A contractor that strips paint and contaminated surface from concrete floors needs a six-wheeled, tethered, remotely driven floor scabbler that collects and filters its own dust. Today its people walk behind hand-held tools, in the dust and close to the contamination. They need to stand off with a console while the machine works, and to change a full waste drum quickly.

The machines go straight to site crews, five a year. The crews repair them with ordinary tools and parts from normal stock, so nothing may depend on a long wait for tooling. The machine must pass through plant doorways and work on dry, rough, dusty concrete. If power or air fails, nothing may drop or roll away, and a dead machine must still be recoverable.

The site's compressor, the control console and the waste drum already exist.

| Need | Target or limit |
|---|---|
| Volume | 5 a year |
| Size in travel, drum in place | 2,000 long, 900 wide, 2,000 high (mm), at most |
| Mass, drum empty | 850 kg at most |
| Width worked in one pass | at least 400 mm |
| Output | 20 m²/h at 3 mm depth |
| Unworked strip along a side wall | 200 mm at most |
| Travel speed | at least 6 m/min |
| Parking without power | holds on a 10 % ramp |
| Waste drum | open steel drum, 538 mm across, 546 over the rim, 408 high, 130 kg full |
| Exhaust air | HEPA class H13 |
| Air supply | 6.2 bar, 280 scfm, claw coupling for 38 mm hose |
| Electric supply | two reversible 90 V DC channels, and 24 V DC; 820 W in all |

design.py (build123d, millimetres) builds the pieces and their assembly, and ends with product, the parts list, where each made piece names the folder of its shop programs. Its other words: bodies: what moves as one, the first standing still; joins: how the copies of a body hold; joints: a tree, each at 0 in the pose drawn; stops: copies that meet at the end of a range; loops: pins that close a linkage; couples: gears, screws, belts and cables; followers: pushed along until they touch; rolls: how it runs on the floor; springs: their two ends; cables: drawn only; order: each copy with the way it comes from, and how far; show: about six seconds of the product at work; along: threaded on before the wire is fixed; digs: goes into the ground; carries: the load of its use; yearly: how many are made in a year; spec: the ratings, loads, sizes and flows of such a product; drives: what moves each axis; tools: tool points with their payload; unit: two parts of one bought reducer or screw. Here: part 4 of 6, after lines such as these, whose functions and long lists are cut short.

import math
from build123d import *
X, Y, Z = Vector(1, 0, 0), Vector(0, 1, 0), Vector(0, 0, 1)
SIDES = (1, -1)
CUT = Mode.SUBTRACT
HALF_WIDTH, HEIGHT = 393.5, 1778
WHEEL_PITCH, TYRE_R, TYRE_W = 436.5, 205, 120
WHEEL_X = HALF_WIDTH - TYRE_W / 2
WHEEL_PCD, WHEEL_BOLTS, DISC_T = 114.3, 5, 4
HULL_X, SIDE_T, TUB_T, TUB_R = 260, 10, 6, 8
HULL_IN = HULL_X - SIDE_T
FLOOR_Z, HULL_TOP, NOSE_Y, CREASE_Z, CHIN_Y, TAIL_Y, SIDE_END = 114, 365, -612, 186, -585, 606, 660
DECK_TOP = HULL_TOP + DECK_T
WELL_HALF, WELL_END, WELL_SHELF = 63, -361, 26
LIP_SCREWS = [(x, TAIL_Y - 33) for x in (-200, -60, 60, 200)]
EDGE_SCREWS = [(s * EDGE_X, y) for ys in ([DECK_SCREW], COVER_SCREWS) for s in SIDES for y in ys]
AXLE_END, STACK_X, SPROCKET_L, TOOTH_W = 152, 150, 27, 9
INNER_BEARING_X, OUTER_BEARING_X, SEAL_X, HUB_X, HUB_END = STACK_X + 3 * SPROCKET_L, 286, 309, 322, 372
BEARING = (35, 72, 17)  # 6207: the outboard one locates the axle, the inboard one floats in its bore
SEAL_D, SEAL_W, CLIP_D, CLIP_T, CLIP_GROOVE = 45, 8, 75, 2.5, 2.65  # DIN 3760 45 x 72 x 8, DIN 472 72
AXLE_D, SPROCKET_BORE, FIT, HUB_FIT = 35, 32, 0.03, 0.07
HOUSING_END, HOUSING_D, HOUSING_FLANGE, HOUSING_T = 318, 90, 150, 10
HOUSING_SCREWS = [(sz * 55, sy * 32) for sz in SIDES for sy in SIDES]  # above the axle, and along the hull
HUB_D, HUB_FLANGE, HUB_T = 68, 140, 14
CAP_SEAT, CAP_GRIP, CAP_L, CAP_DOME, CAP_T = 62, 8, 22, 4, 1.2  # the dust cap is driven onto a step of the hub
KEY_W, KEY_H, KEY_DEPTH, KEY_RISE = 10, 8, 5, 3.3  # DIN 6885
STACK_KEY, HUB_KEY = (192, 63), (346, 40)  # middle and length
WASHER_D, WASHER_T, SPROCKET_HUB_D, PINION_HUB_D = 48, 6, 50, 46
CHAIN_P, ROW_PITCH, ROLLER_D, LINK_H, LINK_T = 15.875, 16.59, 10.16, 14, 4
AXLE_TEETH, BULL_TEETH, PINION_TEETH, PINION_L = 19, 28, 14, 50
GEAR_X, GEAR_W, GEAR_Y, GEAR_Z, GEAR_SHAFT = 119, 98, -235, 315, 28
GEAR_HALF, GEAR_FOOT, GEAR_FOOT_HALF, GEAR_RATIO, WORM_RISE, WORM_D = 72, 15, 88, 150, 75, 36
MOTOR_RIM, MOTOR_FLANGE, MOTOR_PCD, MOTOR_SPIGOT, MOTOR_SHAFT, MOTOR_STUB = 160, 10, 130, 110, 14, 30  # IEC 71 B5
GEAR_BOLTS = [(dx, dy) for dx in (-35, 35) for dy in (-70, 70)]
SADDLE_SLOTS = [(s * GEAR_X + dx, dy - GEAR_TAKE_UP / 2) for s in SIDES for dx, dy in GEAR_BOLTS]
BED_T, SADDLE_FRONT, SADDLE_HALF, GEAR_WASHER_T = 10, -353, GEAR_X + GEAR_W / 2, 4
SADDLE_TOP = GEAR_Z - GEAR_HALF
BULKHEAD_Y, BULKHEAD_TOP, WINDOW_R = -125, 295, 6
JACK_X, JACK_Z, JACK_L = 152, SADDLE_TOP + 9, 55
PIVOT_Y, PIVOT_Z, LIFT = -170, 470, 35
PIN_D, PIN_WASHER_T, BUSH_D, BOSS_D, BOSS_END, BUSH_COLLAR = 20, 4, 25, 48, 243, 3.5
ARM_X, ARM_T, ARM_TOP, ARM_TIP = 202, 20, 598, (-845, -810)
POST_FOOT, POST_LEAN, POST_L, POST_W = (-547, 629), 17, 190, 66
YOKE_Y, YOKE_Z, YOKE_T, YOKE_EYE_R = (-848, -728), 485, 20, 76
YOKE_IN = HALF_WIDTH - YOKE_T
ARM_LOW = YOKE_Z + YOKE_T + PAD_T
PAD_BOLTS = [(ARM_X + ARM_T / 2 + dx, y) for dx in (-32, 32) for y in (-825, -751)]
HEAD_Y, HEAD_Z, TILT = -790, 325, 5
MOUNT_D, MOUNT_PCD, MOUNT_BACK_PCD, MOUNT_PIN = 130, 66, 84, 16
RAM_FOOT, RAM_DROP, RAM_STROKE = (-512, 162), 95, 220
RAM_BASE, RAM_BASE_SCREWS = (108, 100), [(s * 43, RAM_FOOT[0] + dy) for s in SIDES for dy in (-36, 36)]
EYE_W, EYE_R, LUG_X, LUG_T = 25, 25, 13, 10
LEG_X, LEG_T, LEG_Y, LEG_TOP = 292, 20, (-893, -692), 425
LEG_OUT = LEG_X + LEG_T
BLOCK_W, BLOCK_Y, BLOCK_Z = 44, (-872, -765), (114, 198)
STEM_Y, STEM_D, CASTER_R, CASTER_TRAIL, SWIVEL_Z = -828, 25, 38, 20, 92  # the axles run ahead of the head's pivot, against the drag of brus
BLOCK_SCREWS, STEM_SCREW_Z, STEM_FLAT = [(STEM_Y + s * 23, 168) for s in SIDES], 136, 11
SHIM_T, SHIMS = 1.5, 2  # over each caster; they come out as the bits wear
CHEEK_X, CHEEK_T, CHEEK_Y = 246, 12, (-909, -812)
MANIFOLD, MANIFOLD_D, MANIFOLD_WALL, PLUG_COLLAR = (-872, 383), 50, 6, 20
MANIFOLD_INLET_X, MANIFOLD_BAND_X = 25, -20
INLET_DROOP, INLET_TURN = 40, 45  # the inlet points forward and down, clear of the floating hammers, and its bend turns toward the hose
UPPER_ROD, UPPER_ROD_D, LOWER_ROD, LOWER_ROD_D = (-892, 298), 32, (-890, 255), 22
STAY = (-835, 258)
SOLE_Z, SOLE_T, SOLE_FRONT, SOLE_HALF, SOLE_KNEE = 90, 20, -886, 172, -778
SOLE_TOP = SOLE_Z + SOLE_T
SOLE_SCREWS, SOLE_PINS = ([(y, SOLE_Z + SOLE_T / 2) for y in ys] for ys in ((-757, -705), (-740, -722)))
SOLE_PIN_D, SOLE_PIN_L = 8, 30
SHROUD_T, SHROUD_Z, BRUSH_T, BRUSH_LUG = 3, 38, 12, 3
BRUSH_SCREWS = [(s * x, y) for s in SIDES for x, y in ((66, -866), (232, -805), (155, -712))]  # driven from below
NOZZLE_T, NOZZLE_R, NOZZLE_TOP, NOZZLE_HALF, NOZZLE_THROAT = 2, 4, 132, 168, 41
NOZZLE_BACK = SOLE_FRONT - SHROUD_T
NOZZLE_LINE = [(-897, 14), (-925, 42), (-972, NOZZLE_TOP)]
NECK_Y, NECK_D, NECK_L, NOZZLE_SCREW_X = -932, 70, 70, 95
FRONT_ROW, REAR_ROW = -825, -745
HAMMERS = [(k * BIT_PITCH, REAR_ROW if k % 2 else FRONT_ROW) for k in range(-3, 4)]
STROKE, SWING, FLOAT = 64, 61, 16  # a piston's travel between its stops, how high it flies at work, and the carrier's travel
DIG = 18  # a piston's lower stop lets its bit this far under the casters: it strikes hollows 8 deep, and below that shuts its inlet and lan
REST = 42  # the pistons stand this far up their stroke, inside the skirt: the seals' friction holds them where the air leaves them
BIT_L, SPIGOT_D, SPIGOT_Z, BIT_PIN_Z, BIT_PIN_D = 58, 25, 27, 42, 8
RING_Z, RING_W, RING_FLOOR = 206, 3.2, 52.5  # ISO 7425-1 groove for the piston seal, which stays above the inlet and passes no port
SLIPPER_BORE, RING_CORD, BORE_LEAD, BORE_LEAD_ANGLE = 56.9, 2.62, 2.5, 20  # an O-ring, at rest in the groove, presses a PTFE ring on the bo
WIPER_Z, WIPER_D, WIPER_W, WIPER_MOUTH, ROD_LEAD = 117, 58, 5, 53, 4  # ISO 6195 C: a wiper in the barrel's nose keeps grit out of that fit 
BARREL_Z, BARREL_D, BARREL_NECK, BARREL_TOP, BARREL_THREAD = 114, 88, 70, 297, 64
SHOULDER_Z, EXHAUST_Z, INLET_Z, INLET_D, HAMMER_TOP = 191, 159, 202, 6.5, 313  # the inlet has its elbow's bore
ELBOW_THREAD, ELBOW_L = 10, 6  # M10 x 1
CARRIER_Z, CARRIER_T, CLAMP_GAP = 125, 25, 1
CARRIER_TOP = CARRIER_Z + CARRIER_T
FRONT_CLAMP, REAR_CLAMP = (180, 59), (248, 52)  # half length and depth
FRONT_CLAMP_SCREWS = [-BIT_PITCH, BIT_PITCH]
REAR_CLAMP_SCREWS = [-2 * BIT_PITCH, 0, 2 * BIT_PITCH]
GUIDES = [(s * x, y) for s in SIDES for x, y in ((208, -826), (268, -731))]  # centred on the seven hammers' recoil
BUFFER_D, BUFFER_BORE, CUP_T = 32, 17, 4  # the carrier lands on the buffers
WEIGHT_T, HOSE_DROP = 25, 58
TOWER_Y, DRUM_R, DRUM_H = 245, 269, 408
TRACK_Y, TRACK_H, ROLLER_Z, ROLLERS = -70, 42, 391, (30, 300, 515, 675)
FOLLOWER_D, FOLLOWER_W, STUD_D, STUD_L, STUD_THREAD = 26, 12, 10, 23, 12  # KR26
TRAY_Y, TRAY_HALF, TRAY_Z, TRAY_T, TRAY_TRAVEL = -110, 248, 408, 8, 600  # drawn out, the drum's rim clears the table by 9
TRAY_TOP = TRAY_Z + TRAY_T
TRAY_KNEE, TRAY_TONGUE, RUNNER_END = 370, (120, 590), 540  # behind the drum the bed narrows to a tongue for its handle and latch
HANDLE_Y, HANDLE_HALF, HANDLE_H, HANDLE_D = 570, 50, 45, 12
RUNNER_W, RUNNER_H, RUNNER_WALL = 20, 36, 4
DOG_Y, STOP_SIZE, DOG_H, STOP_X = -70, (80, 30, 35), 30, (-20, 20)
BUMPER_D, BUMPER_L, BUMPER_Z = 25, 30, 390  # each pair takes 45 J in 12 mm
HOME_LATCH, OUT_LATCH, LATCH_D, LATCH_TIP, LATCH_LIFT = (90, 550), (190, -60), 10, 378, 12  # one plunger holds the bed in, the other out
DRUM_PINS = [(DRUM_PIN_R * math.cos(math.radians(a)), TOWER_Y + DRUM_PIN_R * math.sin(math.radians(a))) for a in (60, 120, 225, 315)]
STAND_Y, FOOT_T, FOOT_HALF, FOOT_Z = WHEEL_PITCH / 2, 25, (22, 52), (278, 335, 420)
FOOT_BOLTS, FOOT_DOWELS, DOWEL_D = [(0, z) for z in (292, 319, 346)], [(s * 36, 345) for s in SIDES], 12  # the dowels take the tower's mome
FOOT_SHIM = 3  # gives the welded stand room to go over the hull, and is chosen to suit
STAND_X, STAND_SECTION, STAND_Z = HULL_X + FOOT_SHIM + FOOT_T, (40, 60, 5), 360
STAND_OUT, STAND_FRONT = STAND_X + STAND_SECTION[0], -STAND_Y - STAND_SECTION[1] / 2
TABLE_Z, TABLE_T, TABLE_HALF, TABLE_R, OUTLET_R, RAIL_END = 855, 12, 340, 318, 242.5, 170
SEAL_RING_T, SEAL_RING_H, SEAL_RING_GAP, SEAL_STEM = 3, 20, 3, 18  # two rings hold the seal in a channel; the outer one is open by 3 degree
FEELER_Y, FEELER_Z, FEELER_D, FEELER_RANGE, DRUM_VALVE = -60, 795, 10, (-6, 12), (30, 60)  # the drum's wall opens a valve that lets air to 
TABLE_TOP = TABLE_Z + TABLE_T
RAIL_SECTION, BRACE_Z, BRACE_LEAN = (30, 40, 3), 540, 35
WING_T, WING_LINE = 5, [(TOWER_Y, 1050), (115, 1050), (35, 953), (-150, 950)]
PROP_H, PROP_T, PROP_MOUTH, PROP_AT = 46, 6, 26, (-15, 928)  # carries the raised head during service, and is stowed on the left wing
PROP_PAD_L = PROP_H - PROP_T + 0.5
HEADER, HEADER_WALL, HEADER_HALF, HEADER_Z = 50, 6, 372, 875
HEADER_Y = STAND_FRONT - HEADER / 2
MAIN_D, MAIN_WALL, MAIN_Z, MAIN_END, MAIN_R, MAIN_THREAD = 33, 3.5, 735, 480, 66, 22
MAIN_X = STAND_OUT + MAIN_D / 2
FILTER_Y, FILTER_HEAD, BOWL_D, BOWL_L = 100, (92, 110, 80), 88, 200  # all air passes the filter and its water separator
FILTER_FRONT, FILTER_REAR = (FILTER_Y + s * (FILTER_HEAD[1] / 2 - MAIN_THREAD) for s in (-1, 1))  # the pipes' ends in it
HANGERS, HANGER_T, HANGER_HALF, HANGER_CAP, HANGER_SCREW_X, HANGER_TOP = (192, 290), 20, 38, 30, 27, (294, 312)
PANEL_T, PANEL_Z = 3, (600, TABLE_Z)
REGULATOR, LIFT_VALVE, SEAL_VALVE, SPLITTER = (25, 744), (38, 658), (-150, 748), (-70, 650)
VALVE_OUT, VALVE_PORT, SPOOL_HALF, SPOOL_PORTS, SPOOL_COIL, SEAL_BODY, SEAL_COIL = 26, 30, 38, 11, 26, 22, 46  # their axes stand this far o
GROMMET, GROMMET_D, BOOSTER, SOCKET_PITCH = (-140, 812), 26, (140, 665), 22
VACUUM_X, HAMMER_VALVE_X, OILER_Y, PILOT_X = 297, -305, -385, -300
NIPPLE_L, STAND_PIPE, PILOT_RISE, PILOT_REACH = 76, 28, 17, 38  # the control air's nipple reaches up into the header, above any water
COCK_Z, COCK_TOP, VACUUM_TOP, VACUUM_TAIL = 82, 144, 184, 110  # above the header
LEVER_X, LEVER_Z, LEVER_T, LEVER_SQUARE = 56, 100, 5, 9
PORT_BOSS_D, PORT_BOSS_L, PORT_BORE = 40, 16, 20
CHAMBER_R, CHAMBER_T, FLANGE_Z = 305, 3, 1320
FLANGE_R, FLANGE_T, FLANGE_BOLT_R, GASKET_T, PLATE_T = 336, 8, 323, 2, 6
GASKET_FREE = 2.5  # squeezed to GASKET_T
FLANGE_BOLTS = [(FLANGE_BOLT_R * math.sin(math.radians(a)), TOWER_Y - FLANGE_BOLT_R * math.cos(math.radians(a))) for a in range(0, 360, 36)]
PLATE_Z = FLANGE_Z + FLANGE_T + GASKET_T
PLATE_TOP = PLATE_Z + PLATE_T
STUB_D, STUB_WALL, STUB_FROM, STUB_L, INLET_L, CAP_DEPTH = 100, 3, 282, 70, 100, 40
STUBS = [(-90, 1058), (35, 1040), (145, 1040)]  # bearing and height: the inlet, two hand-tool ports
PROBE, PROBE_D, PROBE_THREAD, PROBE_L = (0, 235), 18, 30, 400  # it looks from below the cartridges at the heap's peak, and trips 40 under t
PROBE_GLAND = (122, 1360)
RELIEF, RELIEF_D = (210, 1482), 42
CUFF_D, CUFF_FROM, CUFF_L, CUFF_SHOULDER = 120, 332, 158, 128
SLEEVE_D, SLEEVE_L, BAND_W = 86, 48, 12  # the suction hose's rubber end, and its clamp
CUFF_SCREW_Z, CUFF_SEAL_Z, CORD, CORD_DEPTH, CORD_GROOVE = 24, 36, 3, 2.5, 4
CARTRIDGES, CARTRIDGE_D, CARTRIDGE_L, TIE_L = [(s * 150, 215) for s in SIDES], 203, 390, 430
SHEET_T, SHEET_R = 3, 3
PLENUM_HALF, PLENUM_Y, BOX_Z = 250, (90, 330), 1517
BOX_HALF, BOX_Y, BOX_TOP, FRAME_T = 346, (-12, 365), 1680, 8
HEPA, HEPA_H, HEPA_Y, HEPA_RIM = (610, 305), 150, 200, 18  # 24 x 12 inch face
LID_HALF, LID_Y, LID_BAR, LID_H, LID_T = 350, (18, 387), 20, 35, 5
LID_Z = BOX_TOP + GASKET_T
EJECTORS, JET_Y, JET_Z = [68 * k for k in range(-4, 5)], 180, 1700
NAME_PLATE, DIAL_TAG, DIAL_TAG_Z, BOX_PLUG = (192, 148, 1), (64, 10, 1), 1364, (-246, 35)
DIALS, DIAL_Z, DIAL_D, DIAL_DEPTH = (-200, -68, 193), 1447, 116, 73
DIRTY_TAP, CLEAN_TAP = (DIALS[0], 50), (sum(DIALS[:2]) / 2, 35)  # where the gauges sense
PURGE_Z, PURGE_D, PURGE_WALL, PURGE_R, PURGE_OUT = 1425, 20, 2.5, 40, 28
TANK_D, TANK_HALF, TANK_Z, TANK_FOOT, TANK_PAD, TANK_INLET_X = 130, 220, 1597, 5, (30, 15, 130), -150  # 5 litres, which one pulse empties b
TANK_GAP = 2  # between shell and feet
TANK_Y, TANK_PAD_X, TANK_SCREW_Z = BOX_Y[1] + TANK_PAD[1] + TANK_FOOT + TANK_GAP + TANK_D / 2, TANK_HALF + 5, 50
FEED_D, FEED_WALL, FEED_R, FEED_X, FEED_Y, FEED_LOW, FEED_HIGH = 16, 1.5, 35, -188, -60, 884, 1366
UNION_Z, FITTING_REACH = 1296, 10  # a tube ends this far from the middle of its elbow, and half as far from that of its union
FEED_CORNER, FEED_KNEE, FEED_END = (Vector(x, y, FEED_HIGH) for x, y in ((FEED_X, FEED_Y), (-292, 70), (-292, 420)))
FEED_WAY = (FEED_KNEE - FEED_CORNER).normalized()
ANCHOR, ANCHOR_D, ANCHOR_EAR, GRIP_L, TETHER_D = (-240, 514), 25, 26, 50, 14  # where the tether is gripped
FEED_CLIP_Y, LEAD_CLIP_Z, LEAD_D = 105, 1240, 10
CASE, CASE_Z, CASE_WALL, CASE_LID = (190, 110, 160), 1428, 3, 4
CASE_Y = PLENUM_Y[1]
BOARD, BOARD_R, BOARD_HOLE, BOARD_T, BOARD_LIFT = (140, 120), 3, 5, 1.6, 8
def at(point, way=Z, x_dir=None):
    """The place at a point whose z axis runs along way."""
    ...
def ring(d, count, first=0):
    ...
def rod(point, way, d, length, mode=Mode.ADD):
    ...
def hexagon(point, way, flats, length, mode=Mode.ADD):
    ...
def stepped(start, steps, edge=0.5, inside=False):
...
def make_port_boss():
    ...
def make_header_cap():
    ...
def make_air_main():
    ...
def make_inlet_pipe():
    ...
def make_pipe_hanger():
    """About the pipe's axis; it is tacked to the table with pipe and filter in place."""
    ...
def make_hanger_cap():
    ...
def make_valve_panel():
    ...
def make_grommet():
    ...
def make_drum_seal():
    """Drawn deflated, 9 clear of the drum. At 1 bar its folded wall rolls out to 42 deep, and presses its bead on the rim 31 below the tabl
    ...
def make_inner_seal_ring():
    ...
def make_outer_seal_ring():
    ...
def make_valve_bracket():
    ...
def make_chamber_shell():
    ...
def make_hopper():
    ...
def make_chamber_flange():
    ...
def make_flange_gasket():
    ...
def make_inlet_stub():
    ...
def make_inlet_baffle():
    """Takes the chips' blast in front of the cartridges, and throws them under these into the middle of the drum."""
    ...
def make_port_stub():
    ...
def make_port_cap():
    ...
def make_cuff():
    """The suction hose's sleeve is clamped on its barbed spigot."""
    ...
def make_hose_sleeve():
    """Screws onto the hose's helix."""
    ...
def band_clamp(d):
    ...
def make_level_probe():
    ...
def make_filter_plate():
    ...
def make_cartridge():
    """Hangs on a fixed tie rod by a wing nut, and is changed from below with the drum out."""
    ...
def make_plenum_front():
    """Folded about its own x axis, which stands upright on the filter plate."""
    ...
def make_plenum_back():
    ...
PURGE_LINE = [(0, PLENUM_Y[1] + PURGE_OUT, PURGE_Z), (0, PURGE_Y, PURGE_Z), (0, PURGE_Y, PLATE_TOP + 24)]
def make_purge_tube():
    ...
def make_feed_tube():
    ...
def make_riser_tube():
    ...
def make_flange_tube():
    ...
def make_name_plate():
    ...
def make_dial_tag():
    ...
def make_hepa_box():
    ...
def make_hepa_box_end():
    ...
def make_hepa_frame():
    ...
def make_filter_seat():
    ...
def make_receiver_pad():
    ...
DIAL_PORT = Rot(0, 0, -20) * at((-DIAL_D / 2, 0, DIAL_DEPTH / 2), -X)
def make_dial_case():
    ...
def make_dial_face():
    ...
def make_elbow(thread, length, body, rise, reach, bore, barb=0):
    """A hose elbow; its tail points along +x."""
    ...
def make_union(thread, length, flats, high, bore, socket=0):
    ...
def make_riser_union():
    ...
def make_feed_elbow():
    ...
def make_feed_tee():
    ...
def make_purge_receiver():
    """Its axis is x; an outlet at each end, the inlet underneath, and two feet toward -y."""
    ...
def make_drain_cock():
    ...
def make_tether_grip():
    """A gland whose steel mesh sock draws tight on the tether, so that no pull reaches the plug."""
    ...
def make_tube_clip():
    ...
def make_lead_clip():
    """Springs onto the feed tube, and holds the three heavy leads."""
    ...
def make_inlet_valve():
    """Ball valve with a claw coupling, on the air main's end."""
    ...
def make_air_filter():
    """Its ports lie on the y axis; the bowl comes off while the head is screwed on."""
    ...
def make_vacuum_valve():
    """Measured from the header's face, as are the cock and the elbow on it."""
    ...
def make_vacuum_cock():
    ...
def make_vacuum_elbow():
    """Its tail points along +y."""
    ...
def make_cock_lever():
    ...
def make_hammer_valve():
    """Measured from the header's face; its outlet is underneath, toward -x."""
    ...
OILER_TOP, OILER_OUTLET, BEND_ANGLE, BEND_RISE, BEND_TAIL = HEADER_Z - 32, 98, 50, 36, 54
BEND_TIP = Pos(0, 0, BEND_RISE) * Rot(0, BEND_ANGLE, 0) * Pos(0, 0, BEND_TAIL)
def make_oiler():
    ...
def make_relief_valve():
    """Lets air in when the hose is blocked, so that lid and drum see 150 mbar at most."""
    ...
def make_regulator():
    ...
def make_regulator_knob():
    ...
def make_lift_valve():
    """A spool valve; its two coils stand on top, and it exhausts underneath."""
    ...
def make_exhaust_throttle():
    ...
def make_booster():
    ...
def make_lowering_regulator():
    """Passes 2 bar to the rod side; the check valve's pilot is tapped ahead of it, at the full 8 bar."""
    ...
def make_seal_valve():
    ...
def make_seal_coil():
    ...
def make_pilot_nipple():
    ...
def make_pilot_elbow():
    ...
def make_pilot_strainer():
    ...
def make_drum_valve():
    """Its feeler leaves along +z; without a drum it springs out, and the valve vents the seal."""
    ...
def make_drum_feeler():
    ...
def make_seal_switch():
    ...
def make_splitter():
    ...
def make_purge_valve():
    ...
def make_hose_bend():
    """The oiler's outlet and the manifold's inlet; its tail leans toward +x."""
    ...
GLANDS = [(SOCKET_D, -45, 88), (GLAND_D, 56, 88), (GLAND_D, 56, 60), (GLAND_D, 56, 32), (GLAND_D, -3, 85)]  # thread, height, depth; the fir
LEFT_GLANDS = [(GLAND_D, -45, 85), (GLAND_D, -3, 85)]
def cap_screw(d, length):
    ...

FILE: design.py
def button_screw(d, length):
    head, key = {3: (5.7, 2), 5: (9.5, 3), 6: (10.5, 4), 8: (14, 5)}[d]  # ISO 7380
    with BuildPart() as screw:
        turned([(0.4 * d, -length), (d / 2, 0.1 * d - length), (d / 2, 0), (head / 2, 0), (head / 2, 0.08 * d), (0.44 * head, 0.26 * d), (0.34 * head, 0.43 * d), (0.22 * head, 0.55 * d)])
        hexagon((0, 0, 0.55 * d), -Z, key, 0.35 * d, CUT)
    return screw.part


def sunk_screw(d, length):
    with BuildPart() as screw:  # ISO 10642
        turned([(0.4 * d, -length), (d / 2, 0.1 * d - length), (d / 2, -0.62 * d), (1.12 * d, 0)])
        hexagon((0, 0, 0), -Z, {8: 5}[d], 0.4 * d, CUT)
    return screw.part


FLATS = {8: 13, 10: 16, 12: 18, 16: 20, 18: 24, 22: 30, 25: 30, 32: 36, 42: 50}


def hex_bolt(d, length):
    with BuildPart() as bolt:  # ISO 4017
        turned([(d / 2 - 0.6, -length), (d / 2, 0.6 - length), (d / 2, 0)])
        hexagon((0, 0, 0), Z, FLATS[d], {8: 5.3, 10: 6.4, 12: 7.5}[d])
    return bolt.part


def nut(d):
    with BuildPart() as part:  # ISO 4032; from M16 on, thin lock nuts
        hexagon((0, 0, 0), Z, FLATS[d], {8: 6.8, 10: 8.4, 16: 5, 18: 5, 22: 6, 25: 6, 32: 5, 42: 8}[d])
        rod((0, 0, 0), Z, d, 10, CUT)
    return part.part


def make_wing_nut():
    with BuildPart() as wing:  # DIN 315 M8
        turned([(8, 0), (6.4, 10.4)])
        with BuildSketch(Plane.XZ):
            Polygon(*mirrored([(6, 3.7), (15.5, 10.4), (20, 18.4), (13.6, 20.8), (6, 10.4)]), align=None)
        extrude(amount=1.6, both=True)
        rod((0, 0, 0), Z, 8, 10.4, CUT)
    return wing.part


def make_tie_rod():
    with BuildPart() as bar:
        turned(stepped(-TIE_L, [(8, 0)], 0.6))
    return bar.part


def dowel(d, length):
    with BuildPart() as pin:  # ISO 2338
        turned(stepped(0, [(d, length)], d / 10))
    return pin.part

def make_yoke_pin():
    with BuildPart() as pin:  # ISO 8735, m6, with a thread to draw it by
        turned(stepped(-40, [(MOUNT_PIN + 0.015, 0)], 1))
        rod((0, 0, 0), -Z, 6.8, 12, CUT)
    return pin.part


def set_screw(d, length):
    with BuildPart() as screw:  # ISO 4026
        turned([(d / 2 - 0.6, -length), (d / 2, 0.6 - length), (d / 2, 0)])
        hexagon((0, 0, 0), -Z, d / 2, 0.6 * d, CUT)
    return screw.part


# ---------------------------------------------------------------- places

ROWS = (-1, 0, 1)  # front, middle, rear
AXLES = [at((0, k * WHEEL_PITCH, TYRE_R), X * s, Z) for s in SIDES for k in ROWS]
FRONTS, MIDDLES, REARS = AXLES[0::3], AXLES[1::3], AXLES[2::3]
REAR_SLOT, FRONT_SLOT, DRIVE_SLOT = (STACK_X + k * SPROCKET_L for k in range(3))
PINION_X = DRIVE_SLOT + ROW_PITCH + TOOTH_W
RAM = at((0, *RAM_FOOT), RAM_WAY, X)
ON_POST = RAISED * Pos(0, *BRIDGE_AT) * Rot(POST_LEAN, 0, 0)
PINS = [((0, PIVOT_Y, PIVOT_Z), HULL_X), ((0, *RAM_FOOT), LUG_X + LUG_T), (raised((0, *RAM_EYE)), LUG_X + LUG_T)]
MOUNTS = [RAISED * at((s * LEG_OUT, HEAD_Y, HEAD_Z), X * s, Z) for s in SIDES]
CASTER_X = LEG_OUT + BLOCK_W / 2
NOZZLE_LID = NOZZLE_TOP + 0.6
NOZZLE_SIDES = [at(Vector(s * NOZZLE_HALF, 0, NOZZLE_LINE[0][1]) - slope.cross(Y) * (s * NOZZLE_T / 2), slope.cross(Y), slope)
                for s in SIDES for slope in [Vector(s * NOZZLE_SLOPE.X, 0, NOZZLE_SLOPE.Z)]]
LIP_OUT = X.cross(Vector(0, *NOZZLE_LINE[1]) - Vector(0, *NOZZLE_LINE[0])).normalized()
MOTORS = [at((s * GEAR_X, GEAR_Y - GEAR_HALF, GEAR_Z + WORM_RISE), -Y, Z) for s in SIDES]
BED_ENDS = [(DOG_Y + travel + s * (STOP_SIZE[1] / 2 + BUMPER_L), s) for travel, s in ((0, -1), (TRAY_TRAVEL, 1))]  # the stops' inner faces
STRIKE_GAP = LATCH_D / 2 + 0.5
RED_ELBOW = at(Vector(MANIFOLD_INLET_X, *MANIFOLD) + INLET_WAY * (MANIFOLD_D / 2 + PORT_BOSS_L), INLET_WAY, INLET_WAY.cross(X)) * Rot(0, 0, INLET_TURN)
OILER_BEND = at((HAMMER_VALVE_X, OILER_Y - 62, OILER_TOP - OILER_OUTLET), -Y, Z)
JET_ELBOW = at((LID_HALF, JET_Y, JET_Z), X, -Z)
VACUUM_VALVE = Pos(VACUUM_X, HEADER_Y, HEADER_Z + HEADER / 2)
BARBS = [RAISED * RED_ELBOW * BEND_TIP, OILER_BEND * BEND_TIP, VACUUM_VALVE * at((0, VACUUM_TAIL, VACUUM_TOP), Y), JET_ELBOW * at((140, 0, 22), X)]  # the red hoses' ends
PANEL_X = -STAND_OUT - PANEL_T
BOOSTER_AT = at((-STAND_OUT, *BOOSTER), X, Z)
FEELER_AT = at((0, FEELER_Y, FEELER_Z), Y, X)
ON_BRACKET = Pos(-DRUM_VALVE[0] / 2, FEELER_Y - DRUM_VALVE[1] / 2, FEELER_Z)
SWITCH_PORT = at((DRUM_VALVE[0] / 2, 0, 12 - DRUM_VALVE[1]), X)
PROBE_WAY = at((PROBE_GLAND[0], PLENUM_Y[1], PROBE_GLAND[1]), Y)
ON_PLENUM = [at((x, PLENUM_Y[0], DIAL_Z), -Y, X) for x in DIALS]
PANEL_PARTS = [at((PANEL_X, y, z), -X, Z) for y, z in (REGULATOR, LIFT_VALVE, SEAL_VALVE, SPLITTER)]
KNOB_AT, EXHAUST_AT, COIL_AT = (part * at((x, 0, VALVE_OUT), X * math.copysign(1, x)) for part, x in zip(PANEL_PARTS, (31, -SPOOL_HALF, -SEAL_BODY)))
PILOT_AT = at((PILOT_X, HEADER_Y, HEADER_Z - HEADER / 2), -Z, -X)
STRAINER_AT = PILOT_AT * at((PILOT_REACH, 0, NIPPLE_L + PILOT_RISE), X, Z)
IN_CASE = at((0, CASE_Y, CASE_Z), Y, -X)
CASE_GLANDS = [(d, IN_CASE * at((s * CASE[0] / 2, y, z), X * s)) for s, glands in ((1, GLANDS), (-1, LEFT_GLANDS)) for d, y, z in glands]
CUFF = radial(*STUBS[0], CUFF_FROM)
CUFF_SCREWS = [CUFF * at((x, y, CUFF_SCREW_Z), (x, y, 0)) for x, y in ring(STUB_D + 20, 3, 180)]
RELIEF_AT = at((RELIEF[0], PLENUM_Y[1], RELIEF[1]), Y)
GASKET_SINK = (GASKET_FREE - GASKET_T) / 2
BOARD_Z = CASE_WALL + BOARD_LIFT
LID_MID = LID_Z + LID_H


def pair(x, t):
    """Where a plate of thickness t, drawn toward +x, stands on the left and on the right, its inner face at x."""
    return Pos(x, 0, 0), Pos(-x - t, 0, 0)


def up(z):
    return Pos(0, 0, z)


if __name__ == "__main__":
    def each(piece, places):
        return [place * piece for place in places]

    end_washer, pin_washer = make_end_washer(), make_pin_washer()
    chain_places = lambda slot, y: [Pos(s * (slot + TOOTH_W / 2), y, 0) for s in SIDES]
    pinions = [at((s * PINION_X, GEAR_Y, GEAR_Z), X * -s, Z) for s in SIDES]
    under_saddle = [at((s * GEAR_X + dx, GEAR_Y + dy, SADDLE_TOP - BED_T), -Z) for s in SIDES for dx, dy in GEAR_BOLTS]
    followers = [at((s * HULL_IN, y, ROLLER_Z), X * -s) for s in SIDES for y in ROLLERS]
    latches = [Pos(x, y, TRAY_TOP) for x, y in (HOME_LATCH, OUT_LATCH)]
    pin_ends = [at(Vector(p) + X * (s * half), X * s) for p, half in PINS for s in SIDES]
    hammers = [RAISED * Pos(x, y) for x, y in HAMMERS]
    pistons = [h * up(REST) for h in hammers]
    guides = [RAISED * Pos(x, y) for x, y in GUIDES]
    head_sides = lambda x, points: [RAISED * at((s * x, y, z), X * s) for s in SIDES for y, z in points]
    tower = Pos(0, TOWER_Y)
    hangers = [Pos(MAIN_X, y, MAIN_Z) for y in HANGERS]
    dial_case, dial_face = make_dial_case(), make_dial_face()
    hammer_port = at((HAMMER_VALVE_X, HEADER_Y - HEADER / 2, HEADER_Z), -Y, Z)
    on_wing = at((CHAMBER_R + WING_T, *PROP_AT), X, Y)
    assembly = Compound(children=[
        make_hull_tub(),  # Hull tub-1
        *each(make_hull_side(), pair(HULL_IN, SIDE_T)),  # Hull side
        up(SADDLE_TOP - BED_T) * make_motor_saddle(),  # Motor saddle-1
        *each(make_saddle_rib(), [Pos(s * GEAR_X, 0) for s in SIDES]),  # Saddle rib
        Pos(0, SADDLE_FRONT) * make_front_bulkhead(),  # Front bulkhead-1
        Pos(0, BULKHEAD_Y) * make_rear_bulkhead(),  # Rear bulkhead-1
        *each(hex_bolt(10, JACK_L), [at((s * JACK_X, GEAR_Y + GEAR_FOOT_HALF + JACK_L, JACK_Z), Y, X) for s in SIDES]),  # Jack screw
        *each(nut(10), [at((s * JACK_X, BULKHEAD_Y + BED_T, JACK_Z), Y, X) for s in SIDES]),  # Jack nut
        *each(make_well_side(), pair(WELL_HALF - SHEET_T, SHEET_T)),  # Well side
        make_well_end(),  # Well end-1
        *each(make_access_plug(), [at((s * (WELL_HALF - SHEET_T), -WHEEL_PITCH, TYRE_R), X * -s) for s in SIDES] + [at((x, GEAR_Y + y, FLOOR_Z), -Z) for x, y in SADDLE_SLOTS]),  # Access plug
        up(TUB_FLOOR) * make_cylinder_base(),  # Cylinder base-1
        *each(make_cylinder_rib(), pair(LUG_X, LUG_T)),  # Cylinder rib
        *each(button_screw(8, 16), [at((x, y, FLOOR_Z), -Z) for x, y in RAM_BASE_SCREWS]),  # Base screw
        up(HULL_TOP) * make_deck(),  # Deck-1
        *each(make_motor_cover(), [up(HULL_TOP), up(DECK_TOP) * Rot(0, 180, 0)]),  # Motor cover
        *each(button_screw(6, 12), [Pos(x, y, DECK_TOP) for x, y in LIP_SCREWS]),  # Deck screw
        *each(button_screw(5, 16), [Pos(x, y, DECK_TOP) for x, y in EDGE_SCREWS]),  # Deck edge screw
        *each(make_track(), [up(DECK_TOP) * p for p in pair(HULL_IN, SIDE_T)]),  # Track
        *each(make_bed_stop(), [Pos(0, y + s * STOP_SIZE[1] / 2, DECK_TOP) for y, s in BED_ENDS]),  # Bed stop
        *each(make_bed_bumper(), [at((x, y, BUMPER_Z), Y * -s) for y, s in BED_ENDS for x in STOP_X]),  # Bed bumper
        *each(make_latch_strike(), [Pos(HOME_LATCH[0], HOME_LATCH[1] + STRIKE_GAP, DECK_TOP), Pos(OUT_LATCH[0], OUT_LATCH[1] + TRAY_TRAVEL - STRIKE_GAP, DECK_TOP) * Rot(0, 0, 180)]),  # Latch strike
        *each(make_follower_stud(), followers),  # Roller stud
        *each(sleeve(FOLLOWER_D, 12.1, FOLLOWER_W), [p * up(1.1) for p in followers]),  # Bed roller
        *each(washer(20, 10.5, 2), [p * at((0, 0, -SIDE_T), -Z) for p in followers]),  # Roller washer
        *each(nut(STUD_D), [p * at((0, 0, -SIDE_T - 2), -Z) for p in followers]),  # Roller nut
        up(TRAY_Z) * make_bed_plate(),  # Bed plate-1
        *each(make_bed_runner(), [Pos(s * (TRAY_HALF - RUNNER_W), (TRAY_Y + RUNNER_END) / 2, TRAY_Z - RUNNER_H / 2) * Rot(0, 0, 90 - 90 * s) for s in SIDES]),  # Bed runner
        Pos(0, HANDLE_Y, TRAY_TOP) * make_bed_handle(),  # Bed handle-1
        Pos(0, DOG_Y, TRAY_Z - DOG_H) * make_bed_dog(),  # Bed dog-1
        *each(cap_screw(10, 30), [Pos(x, DOG_Y, TRAY_TOP) for x in STOP_X]),  # Dog screw
        *each(make_drum_pin(), [Pos(x, y, TRAY_TOP) for x, y in DRUM_PINS]),  # Drum pin
        *each(make_latch_body(), latches),  # Latch body
        *each(make_latch_pin(), latches),  # Latch pin
        tower * up(TRAY_TOP) * make_drum(),  # Drum-1
        *each(make_bearing_housing(), AXLES),  # Bearing housing
        *each(make_housing_ring(), [a * up(HULL_IN - HOUSING_T) for a in AXLES]),  # Housing ring
        *each(cap_screw(10, 30), [a * Pos(x, y, HULL_X + HOUSING_T) for a in AXLES for x, y in HOUSING_SCREWS]),  # Housing screw
        *each(bearing_ring(True), [a * up(INNER_BEARING_X) for a in AXLES]),  # Inboard cup
        *each(bearing_ring(False), [a * up(INNER_BEARING_X) for a in AXLES]),  # Inboard race
        *each(bearing_ring(True), [a * up(OUTER_BEARING_X) for a in AXLES]),  # Outboard cup
        *each(bearing_ring(False), [a * up(OUTER_BEARING_X) for a in AXLES]),  # Outboard race
        *each(make_bearing_spacer(), [a * up(INNER_BEARING_X + BEARING[2]) for a in AXLES]),  # Bearing spacer
        *each(make_circlip(), [a * up(OUTER_BEARING_X + BEARING[2]) for a in AXLES]),  # Circlip
        *each(sleeve(BEARING[1], SEAL_D, SEAL_W), [a * up(SEAL_X) for a in AXLES]),  # Shaft seal
        *each(make_axle(), AXLES),  # Axle
        *each(make_key(STACK_KEY[1]), [a * Pos(SPROCKET_BORE / 2 - KEY_DEPTH, 0, STACK_KEY[0]) for a in AXLES]),  # Sprocket key
        *each(make_key(HUB_KEY[1]), [a * Pos(AXLE_D / 2 - KEY_DEPTH, 0, HUB_KEY[0]) for a in AXLES]),  # Hub key
        *each(make_platewheel(AXLE_TEETH), [a * up(FRONT_SLOT) for a in FRONTS + MIDDLES] + [a * up(REAR_SLOT) for a in MIDDLES + REARS]),  # Axle sprocket
        *each(make_platewheel(BULL_TEETH, rows=2), [a * up(DRIVE_SLOT) for a in MIDDLES]),  # Bull sprocket
        *each(make_sprocket_hub(), [a * up(STACK_X) for a in AXLES]),  # Sprocket hub
        *each(end_washer, [a * up(STACK_X - WASHER_T) for a in AXLES] + [p * up(-WASHER_T) for p in pinions] + [a * up(HUB_END) for a in AXLES]),  # End washer
        *each(hex_bolt(12, 25), [a * up(STACK_X - WASHER_T) * Rot(180, 0, 0) for a in AXLES] + [p * up(-WASHER_T) * Rot(180, 0, 0) for p in pinions] + [a * up(HUB_END + WASHER_T) for a in AXLES]),  # End screw
        *each(make_hub(), AXLES),  # Hub
        *each(make_dust_cap(), [a * up(HUB_END - CAP_GRIP) for a in AXLES]),  # Dust cap
        *each(make_rim(), [a * up(WHEEL_X) for a in AXLES]),  # Rim
        *each(make_tyre(), [a * up(WHEEL_X) for a in AXLES]),  # Tyre
        *each(make_wheel_stud(), [a * Pos(x, y, HUB_X) for a in AXLES for x, y in ring(WHEEL_PCD, WHEEL_BOLTS)]),  # Wheel stud
        *each(make_wheel_nut(), [a * Pos(x, y, HUB_X + HUB_T + DISC_T) for a in AXLES for x, y in ring(WHEEL_PCD, WHEEL_BOLTS)]),  # Wheel nut
        *each(make_reducer(), [Pos(s * GEAR_X, GEAR_Y, GEAR_Z) for s in SIDES]),  # Reducer
        *each(make_worm(), MOTORS),  # Worm
        *each(make_motor(), MOTORS),  # Motor
        *each(make_armature(), MOTORS),  # Armature
        *each(make_motor_brake(), MOTORS),  # Motor brake
        *each(cap_screw(8, 20), [m * Pos(x, y, MOTOR_FLANGE) for m in MOTORS for x, y in ring(MOTOR_PCD, 4, 45)]),  # Motor screw
        *each(make_output_shaft(), [at((s * GEAR_X, GEAR_Y, GEAR_Z), X * s, Z) for s in SIDES]),  # Output shaft
        *each(make_pinion(), pinions),  # Pinion
        *each(washer(28, 10.5, GEAR_WASHER_T), under_saddle),  # Reducer washer
        *each(cap_screw(10, 30), [p * up(GEAR_WASHER_T) for p in under_saddle]),  # Reducer bolt
        *each(make_chain((GEAR_Y, GEAR_Z, PINION_TEETH), (0, TYRE_R, BULL_TEETH), rows=2), chain_places(DRIVE_SLOT + ROW_PITCH / 2, 0)),  # Drive chain
        *each(make_chain((0, TYRE_R, AXLE_TEETH), (WHEEL_PITCH, TYRE_R, AXLE_TEETH)), chain_places(FRONT_SLOT, -WHEEL_PITCH) + chain_places(REAR_SLOT, 0)),  # Axle chain
        *each(make_arm_plate(), [RAISED * p for p in pair(ARM_X, ARM_T)]),  # Arm plate
        *each(make_pivot_boss(), [at((s * (ARM_X - 8), PIVOT_Y, PIVOT_Z), X * s) for s in SIDES]),  # Pivot boss
        *each(make_pivot_bush(), [at((s * BOSS_END, PIVOT_Y, PIVOT_Z), X * s) for s in SIDES]),  # Pivot bush
        *each(make_pivot_shim(), [at((s * HULL_IN, PIVOT_Y, PIVOT_Z), X * -s) for s in SIDES]),  # Pivot shim
        at(PINS[0][0], X) * make_pivot_shaft(),  # Pivot shaft-1
        *each(make_cylinder_pin(), [at(p, X) for p, half in PINS[1:]]),  # Cylinder pin
        *each(pin_washer, pin_ends),  # Pin washer
        *each(hex_bolt(8, 16), [p * up(PIN_WASHER_T) for p in pin_ends]),  # Pin screw
        ON_POST * make_bridge(),  # Bridge-1
        *each(make_rod_lug(), [ON_POST * p for p in pair(LUG_X, LUG_T)]),  # Rod lug
        ON_POST * make_lug_web(),  # Lug web-1
        RAM * make_cylinder_barrel(),  # Lift cylinder-1
        RAM * make_cylinder_rod(),  # Lift rod-1
        RAM * at(ROD_PORT, Y, X) * make_lowering_regulator(),  # Lowering regulator-1
        *each(make_foot_pad(), [RAISED * Pos(s * (ARM_X + ARM_T / 2), 0, YOKE_Z + YOKE_T) for s in SIDES]),  # Foot pad
        *each(hex_bolt(12, 30), [RAISED * Pos(s * x, y, ARM_LOW) for s in SIDES for x, y in PAD_BOLTS]),  # Yoke bolt
        RAISED * up(YOKE_Z) * make_yoke_bar(),  # Yoke bar-1
        RAISED * Pos(YOKE_IN, 0, 0) * make_left_yoke_plate(),  # Left yoke plate-1
        RAISED * Pos(-YOKE_IN, 0, 0) * make_right_yoke_plate(),  # Right yoke plate-1
        *each(make_isolator_body(), MOUNTS),  # Isolator
        *each(make_isolator_core(), MOUNTS),  # Isolator core
        *each(make_isolator_rubber(), MOUNTS),  # Isolator rubber
        *each(make_yoke_shim(), [m * up(MOUNT_L) for m in MOUNTS]),  # Yoke shim
        *each(make_yoke_pin(), [m * up(HALF_WIDTH - LEG_OUT) for m in MOUNTS]),  # Yoke pin
        *each(sunk_screw(8, 35), [m * Pos(x, y, HALF_WIDTH - LEG_OUT) for m in MOUNTS for x, y in ring(MOUNT_PCD, 5)]),  # Yoke screw
        *each(cap_screw(10, 35), [m * at((x, y, -LEG_T), -Z) for m in MOUNTS for x, y in ring(MOUNT_BACK_PCD, 4, 45)]),  # Isolator screw
        *each(make_leg(), [RAISED * p for p in pair(LEG_X, LEG_T)]),  # Leg
        RAISED * Pos(CASTER_X, 0, 0) * make_left_caster_block(),  # Left caster block-1
        RAISED * Pos(-CASTER_X, 0, 0) * make_right_caster_block(),  # Right caster block-1
        *each(cap_screw(10, 40), [p * Rot(180, 0, 0) for p in head_sides(LEG_X, BLOCK_SCREWS)]),  # Block screw
        *each(set_screw(12, 30), [RAISED * at((s * CASTER_X, STEM_Y - STEM_FLAT - 30, STEM_SCREW_Z), -Y) for s in SIDES]),  # Depth screw
        *each(make_caster_stem(), [RAISED * Pos(s * CASTER_X, STEM_Y) for s in SIDES]),  # Caster stem
        *each(make_caster_fork(), [RAISED * Pos(s * CASTER_X, STEM_Y) for s in SIDES]),  # Caster fork
        *each(make_depth_shim(), [RAISED * Pos(s * CASTER_X, STEM_Y, BLOCK_Z[0] - SHIM_T * (k + 1)) for s in SIDES for k in range(SHIMS)]),  # Depth shim
        *each(make_caster_wheel(), head_sides(CASTER_X, [(STEM_Y + CASTER_TRAIL, CASTER_R)])),  # Caster wheel
        *each(make_cheek(), [RAISED * p for p in pair(CHEEK_X, CHEEK_T)]),  # Cheek
        *each(make_cheek_spacer(), head_sides(CHEEK_X + CHEEK_T, [MANIFOLD, STAY])),  # Cheek spacer
        *each(cap_screw(12, 80), head_sides(LEG_OUT, [MANIFOLD])),  # Manifold screw
        *each(cap_screw(10, 65), head_sides(LEG_OUT, [STAY])),  # Stay screw
        RAISED * Pos(0, *UPPER_ROD) * make_upper_rod(),  # Upper rod-1
        RAISED * Pos(0, *LOWER_ROD) * make_lower_rod(),  # Lower rod-1
        *each(cap_screw(10, 30), head_sides(CHEEK_X + CHEEK_T, [UPPER_ROD, LOWER_ROD])),  # Rod screw
        RAISED * Pos(0, *MANIFOLD) * make_manifold(),  # Manifold-1
        *each(make_manifold_plug(), head_sides(CHEEK_X - PLUG_COLLAR - 16, [MANIFOLD])),  # Manifold plug
        RAISED * at((MANIFOLD_BAND_X, *MANIFOLD), X, Z) * band_clamp(MANIFOLD_D),  # Manifold band-1
        RAISED * at((MANIFOLD_INLET_X, *MANIFOLD), X, INLET_WAY) * make_manifold_boss(),  # Manifold boss-1
        RAISED * RED_ELBOW * make_hose_bend(),  # Manifold elbow-1
        *each(make_elbow(ELBOW_THREAD, ELBOW_L, 14, 14, 24, INLET_D), [RAISED * at((x, MANIFOLD[0], MANIFOLD[1] + MANIFOLD_D / 2), Z, Y) for x, y in HAMMERS] + [h * at((0, BARREL_D / 2, INLET_Z), Y, Z) for h in hammers]),  # Hammer elbow
        RAISED * up(SOLE_Z) * make_sole_plate(),  # Sole plate-1
        *each(cap_screw(10, 35), head_sides(LEG_OUT, SOLE_SCREWS)),  # Sole screw
        *each(sleeve(SOLE_PIN_D, 5, SOLE_PIN_L), head_sides(LEG_OUT - SOLE_PIN_L, SOLE_PINS)),  # Sole pin
        RAISED * up(SOLE_TOP) * make_dust_seal(),  # Dust seal-1
        RAISED * at((0, 0, (SHROUD_Z + SOLE_TOP) / 2), Y, Z) * make_shroud(),  # Shroud-1
        RAISED * Pos(0, LEG_Y[1]) * make_rear_shield(),  # Rear shield-1
        *each(button_screw(6, 12), [RAISED * at(p + out * SHROUD_T, out) for p, out in SHROUD_SCREWS] + [RAISED * at((x, LEG_Y[1] + SHROUD_T, SOLE_MID), Y) for x in BACK_SCREWS]),  # Shroud screw
        RAISED * make_brush(),  # Brush skirt-1
        *each(cap_screw(5, 12), [RAISED * at((x, y, SOLE_Z - BRUSH_LUG), -Z) for x, y in BRUSH_SCREWS]),  # Brush screw
        RAISED * Pos(0, NOZZLE_BACK) * make_nozzle_back(),  # Nozzle back-1
        RAISED * make_nozzle_front(),  # Nozzle front-1
        *each(make_nozzle_side(), [RAISED * p for p in NOZZLE_SIDES]),  # Nozzle side
        RAISED * at(Vector(0, *NOZZLE_LINE[0]) + LIP_OUT * (NOZZLE_T / 2), LIP_OUT, X) * make_nozzle_lip(),  # Nozzle lip-1
        RAISED * up(NOZZLE_LID) * make_nozzle_top(),  # Nozzle top-1
        RAISED * Pos(0, NECK_Y, NOZZLE_LID + NOZZLE_T) * make_nozzle_neck(),  # Nozzle neck-1
        RAISED * Pos(0, NECK_Y, NOZZLE_LID + 32) * make_hose_clamp(),  # Hose clamp-1
        *each(button_screw(6, 16), [RAISED * at((s * NOZZLE_SCREW_X, NOZZLE_REAR, SOLE_MID), -Y) for s in SIDES]),  # Nozzle screw
        RAISED * up(CARRIER_Z) * make_carrier(),  # Carrier-1
        RAISED * up(CARRIER_Z) * make_front_clamp(),  # Front clamp-1
        RAISED * up(CARRIER_Z) * make_rear_clamp(),  # Rear clamp-1
        *each(cap_screw(12, 80), [RAISED * at((x, FRONT_ROW - FRONT_CLAMP[1], CARRIER_Z + CARRIER_T / 2), -Y) for x in FRONT_CLAMP_SCREWS]),  # Front clamp screw

        *each(cap_screw(12, 70), [RAISED * at((x, REAR_ROW + REAR_CLAMP[1], CARRIER_Z + CARRIER_T / 2), Y) for x in REAR_CLAMP_SCREWS]),  # Rear clamp screw
        *each(sleeve(BUFFER_D, BUFFER_BORE, CARRIER_Z - SOLE_TOP, 1), [g * up(SOLE_TOP) for g in guides]),  # Buffer
        *each(make_guide_screw(), [g * up(SOLE_TOP) for g in guides]),  # Guide screw
        *each(make_buffer_cup(), [g * up(CARRIER_TOP + FLOAT) for g in guides]),  # Buffer cup
        *each(make_recoil_spring(), [g * up(CARRIER_TOP) for g in guides]),  # Recoil spring
        *each(make_hammer_barrel(), hammers),  # Hammer barrel
        *each(make_hammer_cap(), hammers),  # Hammer cap
        *each(make_rod_seal(), [h * up(WIPER_Z) for h in hammers]),  # Rod seal
        *each(make_piston(), pistons),  # Piston
        *each(make_piston_seal(), [p * up(RING_Z + 0.1) for p in pistons]),  # Piston seal
        *each(make_o_ring(RING_FLOOR, RING_CORD), [p * up(RING_Z + RING_W / 2) for p in pistons]),  # Piston O-ring
        *each(make_bit(), [p * up(-DIG) for p in pistons]),  # Bit
        *each(sleeve(BIT_PIN_D, 5, 40), [p * at((0, -20, BIT_PIN_Z - DIG), Y) for p in pistons]),  # Bit pin
        RAISED * up(HAMMER_TOP) * make_recoil_weight(),  # Recoil weight-1
        *each(hex_bolt(12, 40), [h * up(HAMMER_TOP + WEIGHT_T) for h in hammers]),  # Weight bolt
        *each(make_post_foot(), [Pos(0, -STAND_Y) * p for p in pair(HULL_X + FOOT_SHIM, FOOT_T)]),  # Post foot
        *each(make_foot_shim(), [Pos(0, -STAND_Y) * p for p in pair(HULL_X, FOOT_SHIM)]),  # Foot shim
        *each(cap_screw(10, 40), [at((s * STAND_X, y - STAND_Y, z), X * s) for s in SIDES for y, z in FOOT_BOLTS]),  # Stand bolt
        *each(dowel(DOWEL_D, 40), [at((s * STAND_X, y - STAND_Y, z), X * -s) for s in SIDES for y, z in FOOT_DOWELS]),  # Stand dowel
        *each(make_post(), [Pos(s * (STAND_X + STAND_OUT) / 2, -STAND_Y, STAND_Z) for s in SIDES]),  # Post
        *each(make_brace(), [Pos(s * (STAND_OUT - RAIL_SECTION[0] / 2), STAND_FRONT + STAND_SECTION[1], BRACE_Z) * Rot(-BRACE_LEAN, 0, 90) for s in SIDES]),  # Brace
        up(TABLE_Z) * make_table(),  # Table-1
        *each(make_side_rail(), [Pos(s * (CHAMBER_R + WING_T + RAIL_SECTION[0] / 2), 0, TABLE_TOP + RAIL_SECTION[1] / 2) for s in SIDES]),  # Side rail
        *each(make_wing(), pair(CHAMBER_R, WING_T)),  # Wing
        on_wing * make_prop_pad(),  # Prop pad-1
        on_wing * up(0.5) * make_arm_prop(),  # Arm prop-1
        on_wing * up(PROP_PAD_L + PROP_T) * make_prop_knob(),  # Prop knob-1
        Pos(0, HEADER_Y, HEADER_Z) * make_air_header(),  # Air header-1
        *each(make_header_cap(), [Pos(0, HEADER_Y, HEADER_Z) * p for p in pair(HEADER_HALF, HEADER_WALL)]),  # Header cap
        *each(make_port_boss(), [VACUUM_VALVE, hammer_port]),  # Port boss
        Pos(MAIN_X, 0, 0) * make_air_main(),  # Air main-1
        Pos(MAIN_X, FILTER_Y, MAIN_Z) * make_air_filter(),  # Air filter-1
        at((MAIN_X, FILTER_REAR, MAIN_Z), Y) * make_inlet_pipe(),  # Inlet pipe-1
        *each(make_pipe_hanger(), hangers),  # Pipe hanger
        *each(make_hanger_cap(), hangers),  # Hanger cap
        *each(cap_screw(8, 45), [h * at((s * HANGER_SCREW_X, 0, -HANGER_CAP), -Z) for h in hangers for s in SIDES]),  # Hanger screw
        at((MAIN_X, MAIN_END, MAIN_Z), Y, Z) * make_inlet_valve(),  # Inlet valve-1
        Pos(PANEL_X, 0, 0) * make_valve_panel(),  # Valve panel-1
        at((PANEL_X, *GROMMET), -X) * make_grommet(),  # Grommet-1
        PANEL_PARTS[0] * make_regulator(),  # Seal regulator-1
        KNOB_AT * make_regulator_knob(),  # Regulator knob-1
        PANEL_PARTS[1] * make_lift_valve(),  # Lift valve-1
        EXHAUST_AT * make_exhaust_throttle(),  # Exhaust throttle-1
        PANEL_PARTS[2] * make_seal_valve(),  # Seal valve-1
        COIL_AT * make_seal_coil(),  # Seal valve coil-1
        PANEL_PARTS[3] * make_splitter(),  # Valve splitter-1
        BOOSTER_AT * make_booster(),  # Lift booster-1
        *each(nut(10), [p * at((0, 0, -PANEL_T), -Z) for p in PANEL_PARTS] + [p * at((0, 0, -SHEET_T), -Z) for p in ON_PLENUM] + [BOOSTER_AT * at((0, 0, -PANEL_T), -Z), ON_BRACKET * at((-PANEL_T, 0, 0), -X)]),  # Panel nut
        VACUUM_VALVE * make_vacuum_valve(),  # Vacuum valve-1
        VACUUM_VALVE * make_vacuum_cock(),  # Vacuum cock-1
        VACUUM_VALVE * make_cock_lever(),  # Cock lever-1
        VACUUM_VALVE * at((LEVER_X + LEVER_T, 0, LEVER_Z), X) * nut(8),  # Lever nut-1
        VACUUM_VALVE * make_vacuum_elbow(),  # Vacuum elbow-1
        hammer_port * make_hammer_valve(),  # Hammer valve-1
        Pos(HAMMER_VALVE_X, OILER_Y, OILER_TOP) * make_oiler(),  # Oiler-1
        OILER_BEND * make_hose_bend(),  # Hose bend-1
        PILOT_AT * make_pilot_nipple(),  # Pilot nipple-1
        PILOT_AT * up(NIPPLE_L) * make_pilot_elbow(),  # Pilot elbow-1
        STRAINER_AT * make_pilot_strainer(),  # Pilot strainer-1
        at((VACUUM_X, HEADER_Y, HEADER_Z - HEADER / 2), -Z, -Y) * make_drain_cock(),  # Drain cock-1
        at((FEED_X, STAND_FRONT, FEED_LOW), Y) * make_union(12, 8, 24, 26, 8, FEED_D),  # Feed union-1
        make_feed_tube(),  # Feed tube-1
        Pos(FEED_X, FEED_Y, UNION_Z) * make_riser_union(),  # Riser union-1
        Pos(FEED_X, FEED_Y, UNION_Z + FITTING_REACH / 2) * make_riser_tube(),  # Riser tube-1
        at(FEED_CORNER, Z, FEED_WAY) * make_feed_elbow(),  # Feed elbow-1
        make_flange_tube(),  # Flange tube-1
        at(FEED_END, Y, Z) * make_feed_tee(),  # Feed tee-1
        Pos(FEED_END.X, FEED_CLIP_Y, PLATE_TOP) * make_tube_clip(),  # Tube clip-1
        Pos(FEED_END.X + 20, FEED_CLIP_Y, PLATE_TOP + 6) * cap_screw(6, 12),  # Clip screw-1
        Pos(FEED_X, FEED_Y, LEAD_CLIP_Z) * make_lead_clip(),  # Lead clip-1
        tower * up(TABLE_Z) * make_drum_seal(),  # Drum seal-1
        tower * up(TABLE_Z) * make_inner_seal_ring(),  # Inner seal ring-1
        tower * up(TABLE_Z) * Rot(0, 0, -90 - SEAL_RING_GAP / 2) * make_outer_seal_ring(),  # Outer seal ring-1
        ON_BRACKET * make_valve_bracket(),  # Valve bracket-1
        FEELER_AT * make_drum_valve(),  # Drum valve-1
        FEELER_AT * make_drum_feeler(),  # Drum feeler-1
        FEELER_AT * SWITCH_PORT * make_seal_switch(),  # Seal switch-1
        tower * up(TABLE_TOP) * make_hopper(),  # Hopper-1
        tower * make_chamber_shell(),  # Chamber shell-1
        up(FLANGE_Z) * make_chamber_flange(),  # Chamber flange-1
        radial(*STUBS[0], STUB_FROM) * make_inlet_stub(),  # Inlet stub-1
        tower * make_inlet_baffle(),  # Inlet baffle-1
        *each(make_port_stub(), [radial(*stub, STUB_FROM) for stub in STUBS[1:]]),  # Port stub
        *each(make_port_cap(), [radial(*stub, STUB_FROM + STUB_L - CAP_DEPTH) for stub in STUBS[1:]]),  # Port cap
        CUFF * make_cuff(),  # Cuff-1
        CUFF * up(CUFF_SEAL_Z + CORD_GROOVE / 2) * make_o_ring(STUB_D + 2 * (CORD_DEPTH - CORD), CORD),  # Cuff seal-1
        CUFF * up(CUFF_SHOULDER) * make_hose_sleeve(),  # Hose sleeve-1
        CUFF * up(CUFF_SHOULDER + BAND_W / 2) * Rot(0, 0, 70) * band_clamp(SLEEVE_D),  # Cuff clamp-1
        *each(set_screw(5, 10), CUFF_SCREWS),  # Cuff screw
        Pos(*PROBE, PLATE_TOP) * make_level_probe(),  # Level probe-1
        at((*PROBE, PLATE_Z), -Z) * nut(PROBE_D),  # Probe nut-1
        up(FLANGE_Z + FLANGE_T - GASKET_SINK) * make_flange_gasket(),  # Flange gasket-1
        up(PLATE_Z) * make_filter_plate(),  # Filter plate-1
        *each(hex_bolt(8, 25), [Pos(x, y, PLATE_TOP) for x, y in FLANGE_BOLTS]),  # Flange bolt
        *each(nut(8), [at((x, y, FLANGE_Z), -Z) for x, y in FLANGE_BOLTS]),  # Flange nut
        *each(make_cartridge(), [Pos(x, y, PLATE_Z) for x, y in CARTRIDGES]),  # Cartridge
        *each(make_tie_rod(), [Pos(x, y, PLATE_TOP + 10) for x, y in CARTRIDGES]),  # Cartridge rod
        *each(nut(8), [Pos(x, y, PLATE_TOP) for x, y in CARTRIDGES]),  # Cartridge nut
        *each(make_wing_nut(), [at((x, y, PLATE_Z - CARTRIDGE_L), -Z) for x, y in CARTRIDGES]),  # Wing nut
        at((*ANCHOR, PLATE_Z), -Z) * make_tether_grip(),  # Tether grip-1
        Pos(*ANCHOR, PLATE_TOP) * nut(ANCHOR_D),  # Grip nut-1
        at((0, 0, (PLATE_TOP + BOX_Z) / 2), Y, Z) * make_plenum_front(),  # Plenum front-1
        Pos(0, PLENUM_Y[1]) * make_plenum_back(),  # Plenum back-1
        Pos(PLENUM_HALF, sum(PLENUM_Y) / 2, (PLATE_TOP + BOX_Z) / 2) * make_name_plate(),  # Name plate-1
        *each(make_dial_tag(), [at((x, PLENUM_Y[0], DIAL_TAG_Z), -Y, X) for x in DIALS]),  # Dial tag
        ON_PLENUM[0] * dial_case,  # Cartridge dial case-1
        ON_PLENUM[0] * dial_face,  # Cartridge dial face-1
        ON_PLENUM[1] * dial_case,  # HEPA dial case-1
        ON_PLENUM[1] * dial_face,  # HEPA dial face-1
        ON_PLENUM[2] * dial_case,  # Dial case-1
        ON_PLENUM[2] * dial_face,  # Dial face-1
        *each(make_union(10, 7, 13, 8, 0), [*(p * DIAL_PORT for p in ON_PLENUM), at((*BOX_PLUG, BOX_Z), -Z)]),  # Gauge plug
        *each(make_union(5, 4, 9, 14, 2), [Pos(*DIRTY_TAP, PLATE_TOP), at((*CLEAN_TAP, BOX_Z), -Z)]),  # Gauge union
        *each(make_purge_tube(), [Pos(x, 0) for x, y in CARTRIDGES]),  # Purge tube
        *each(make_purge_valve(), [at((x, PURGE_LINE[0][1], PURGE_Z), Y, (-x, 0, 0)) for x, y in CARTRIDGES]),  # Purge valve
        RELIEF_AT * make_relief_valve(),  # Relief valve-1
        RELIEF_AT * at((0, 0, -SHEET_T), -Z) * nut(RELIEF_D),  # Relief nut-1
        make_hepa_box(),  # HEPA box-1
        *each(make_hepa_box_end(), pair(BOX_HALF - SHEET_T, SHEET_T)),  # HEPA box end
        up(BOX_TOP - FRAME_T) * make_hepa_frame(),  # HEPA frame-1
        *each(make_receiver_pad(), [Pos(s * TANK_PAD_X, BOX_Y[1], TANK_Z) for s in SIDES]),  # Receiver pad
        Pos(0, TANK_Y, TANK_Z) * make_purge_receiver(),  # Purge receiver-1
        *each(cap_screw(8, 16), [at((s * TANK_PAD_X, TANK_Y - TANK_D / 2 - TANK_GAP, TANK_Z + t * TANK_SCREW_Z), Y) for s in SIDES for t in SIDES]),  # Receiver screw
        Pos(0, HEPA_Y, BOX_Z + SHEET_T) * make_filter_seat(),  # Filter seat-1
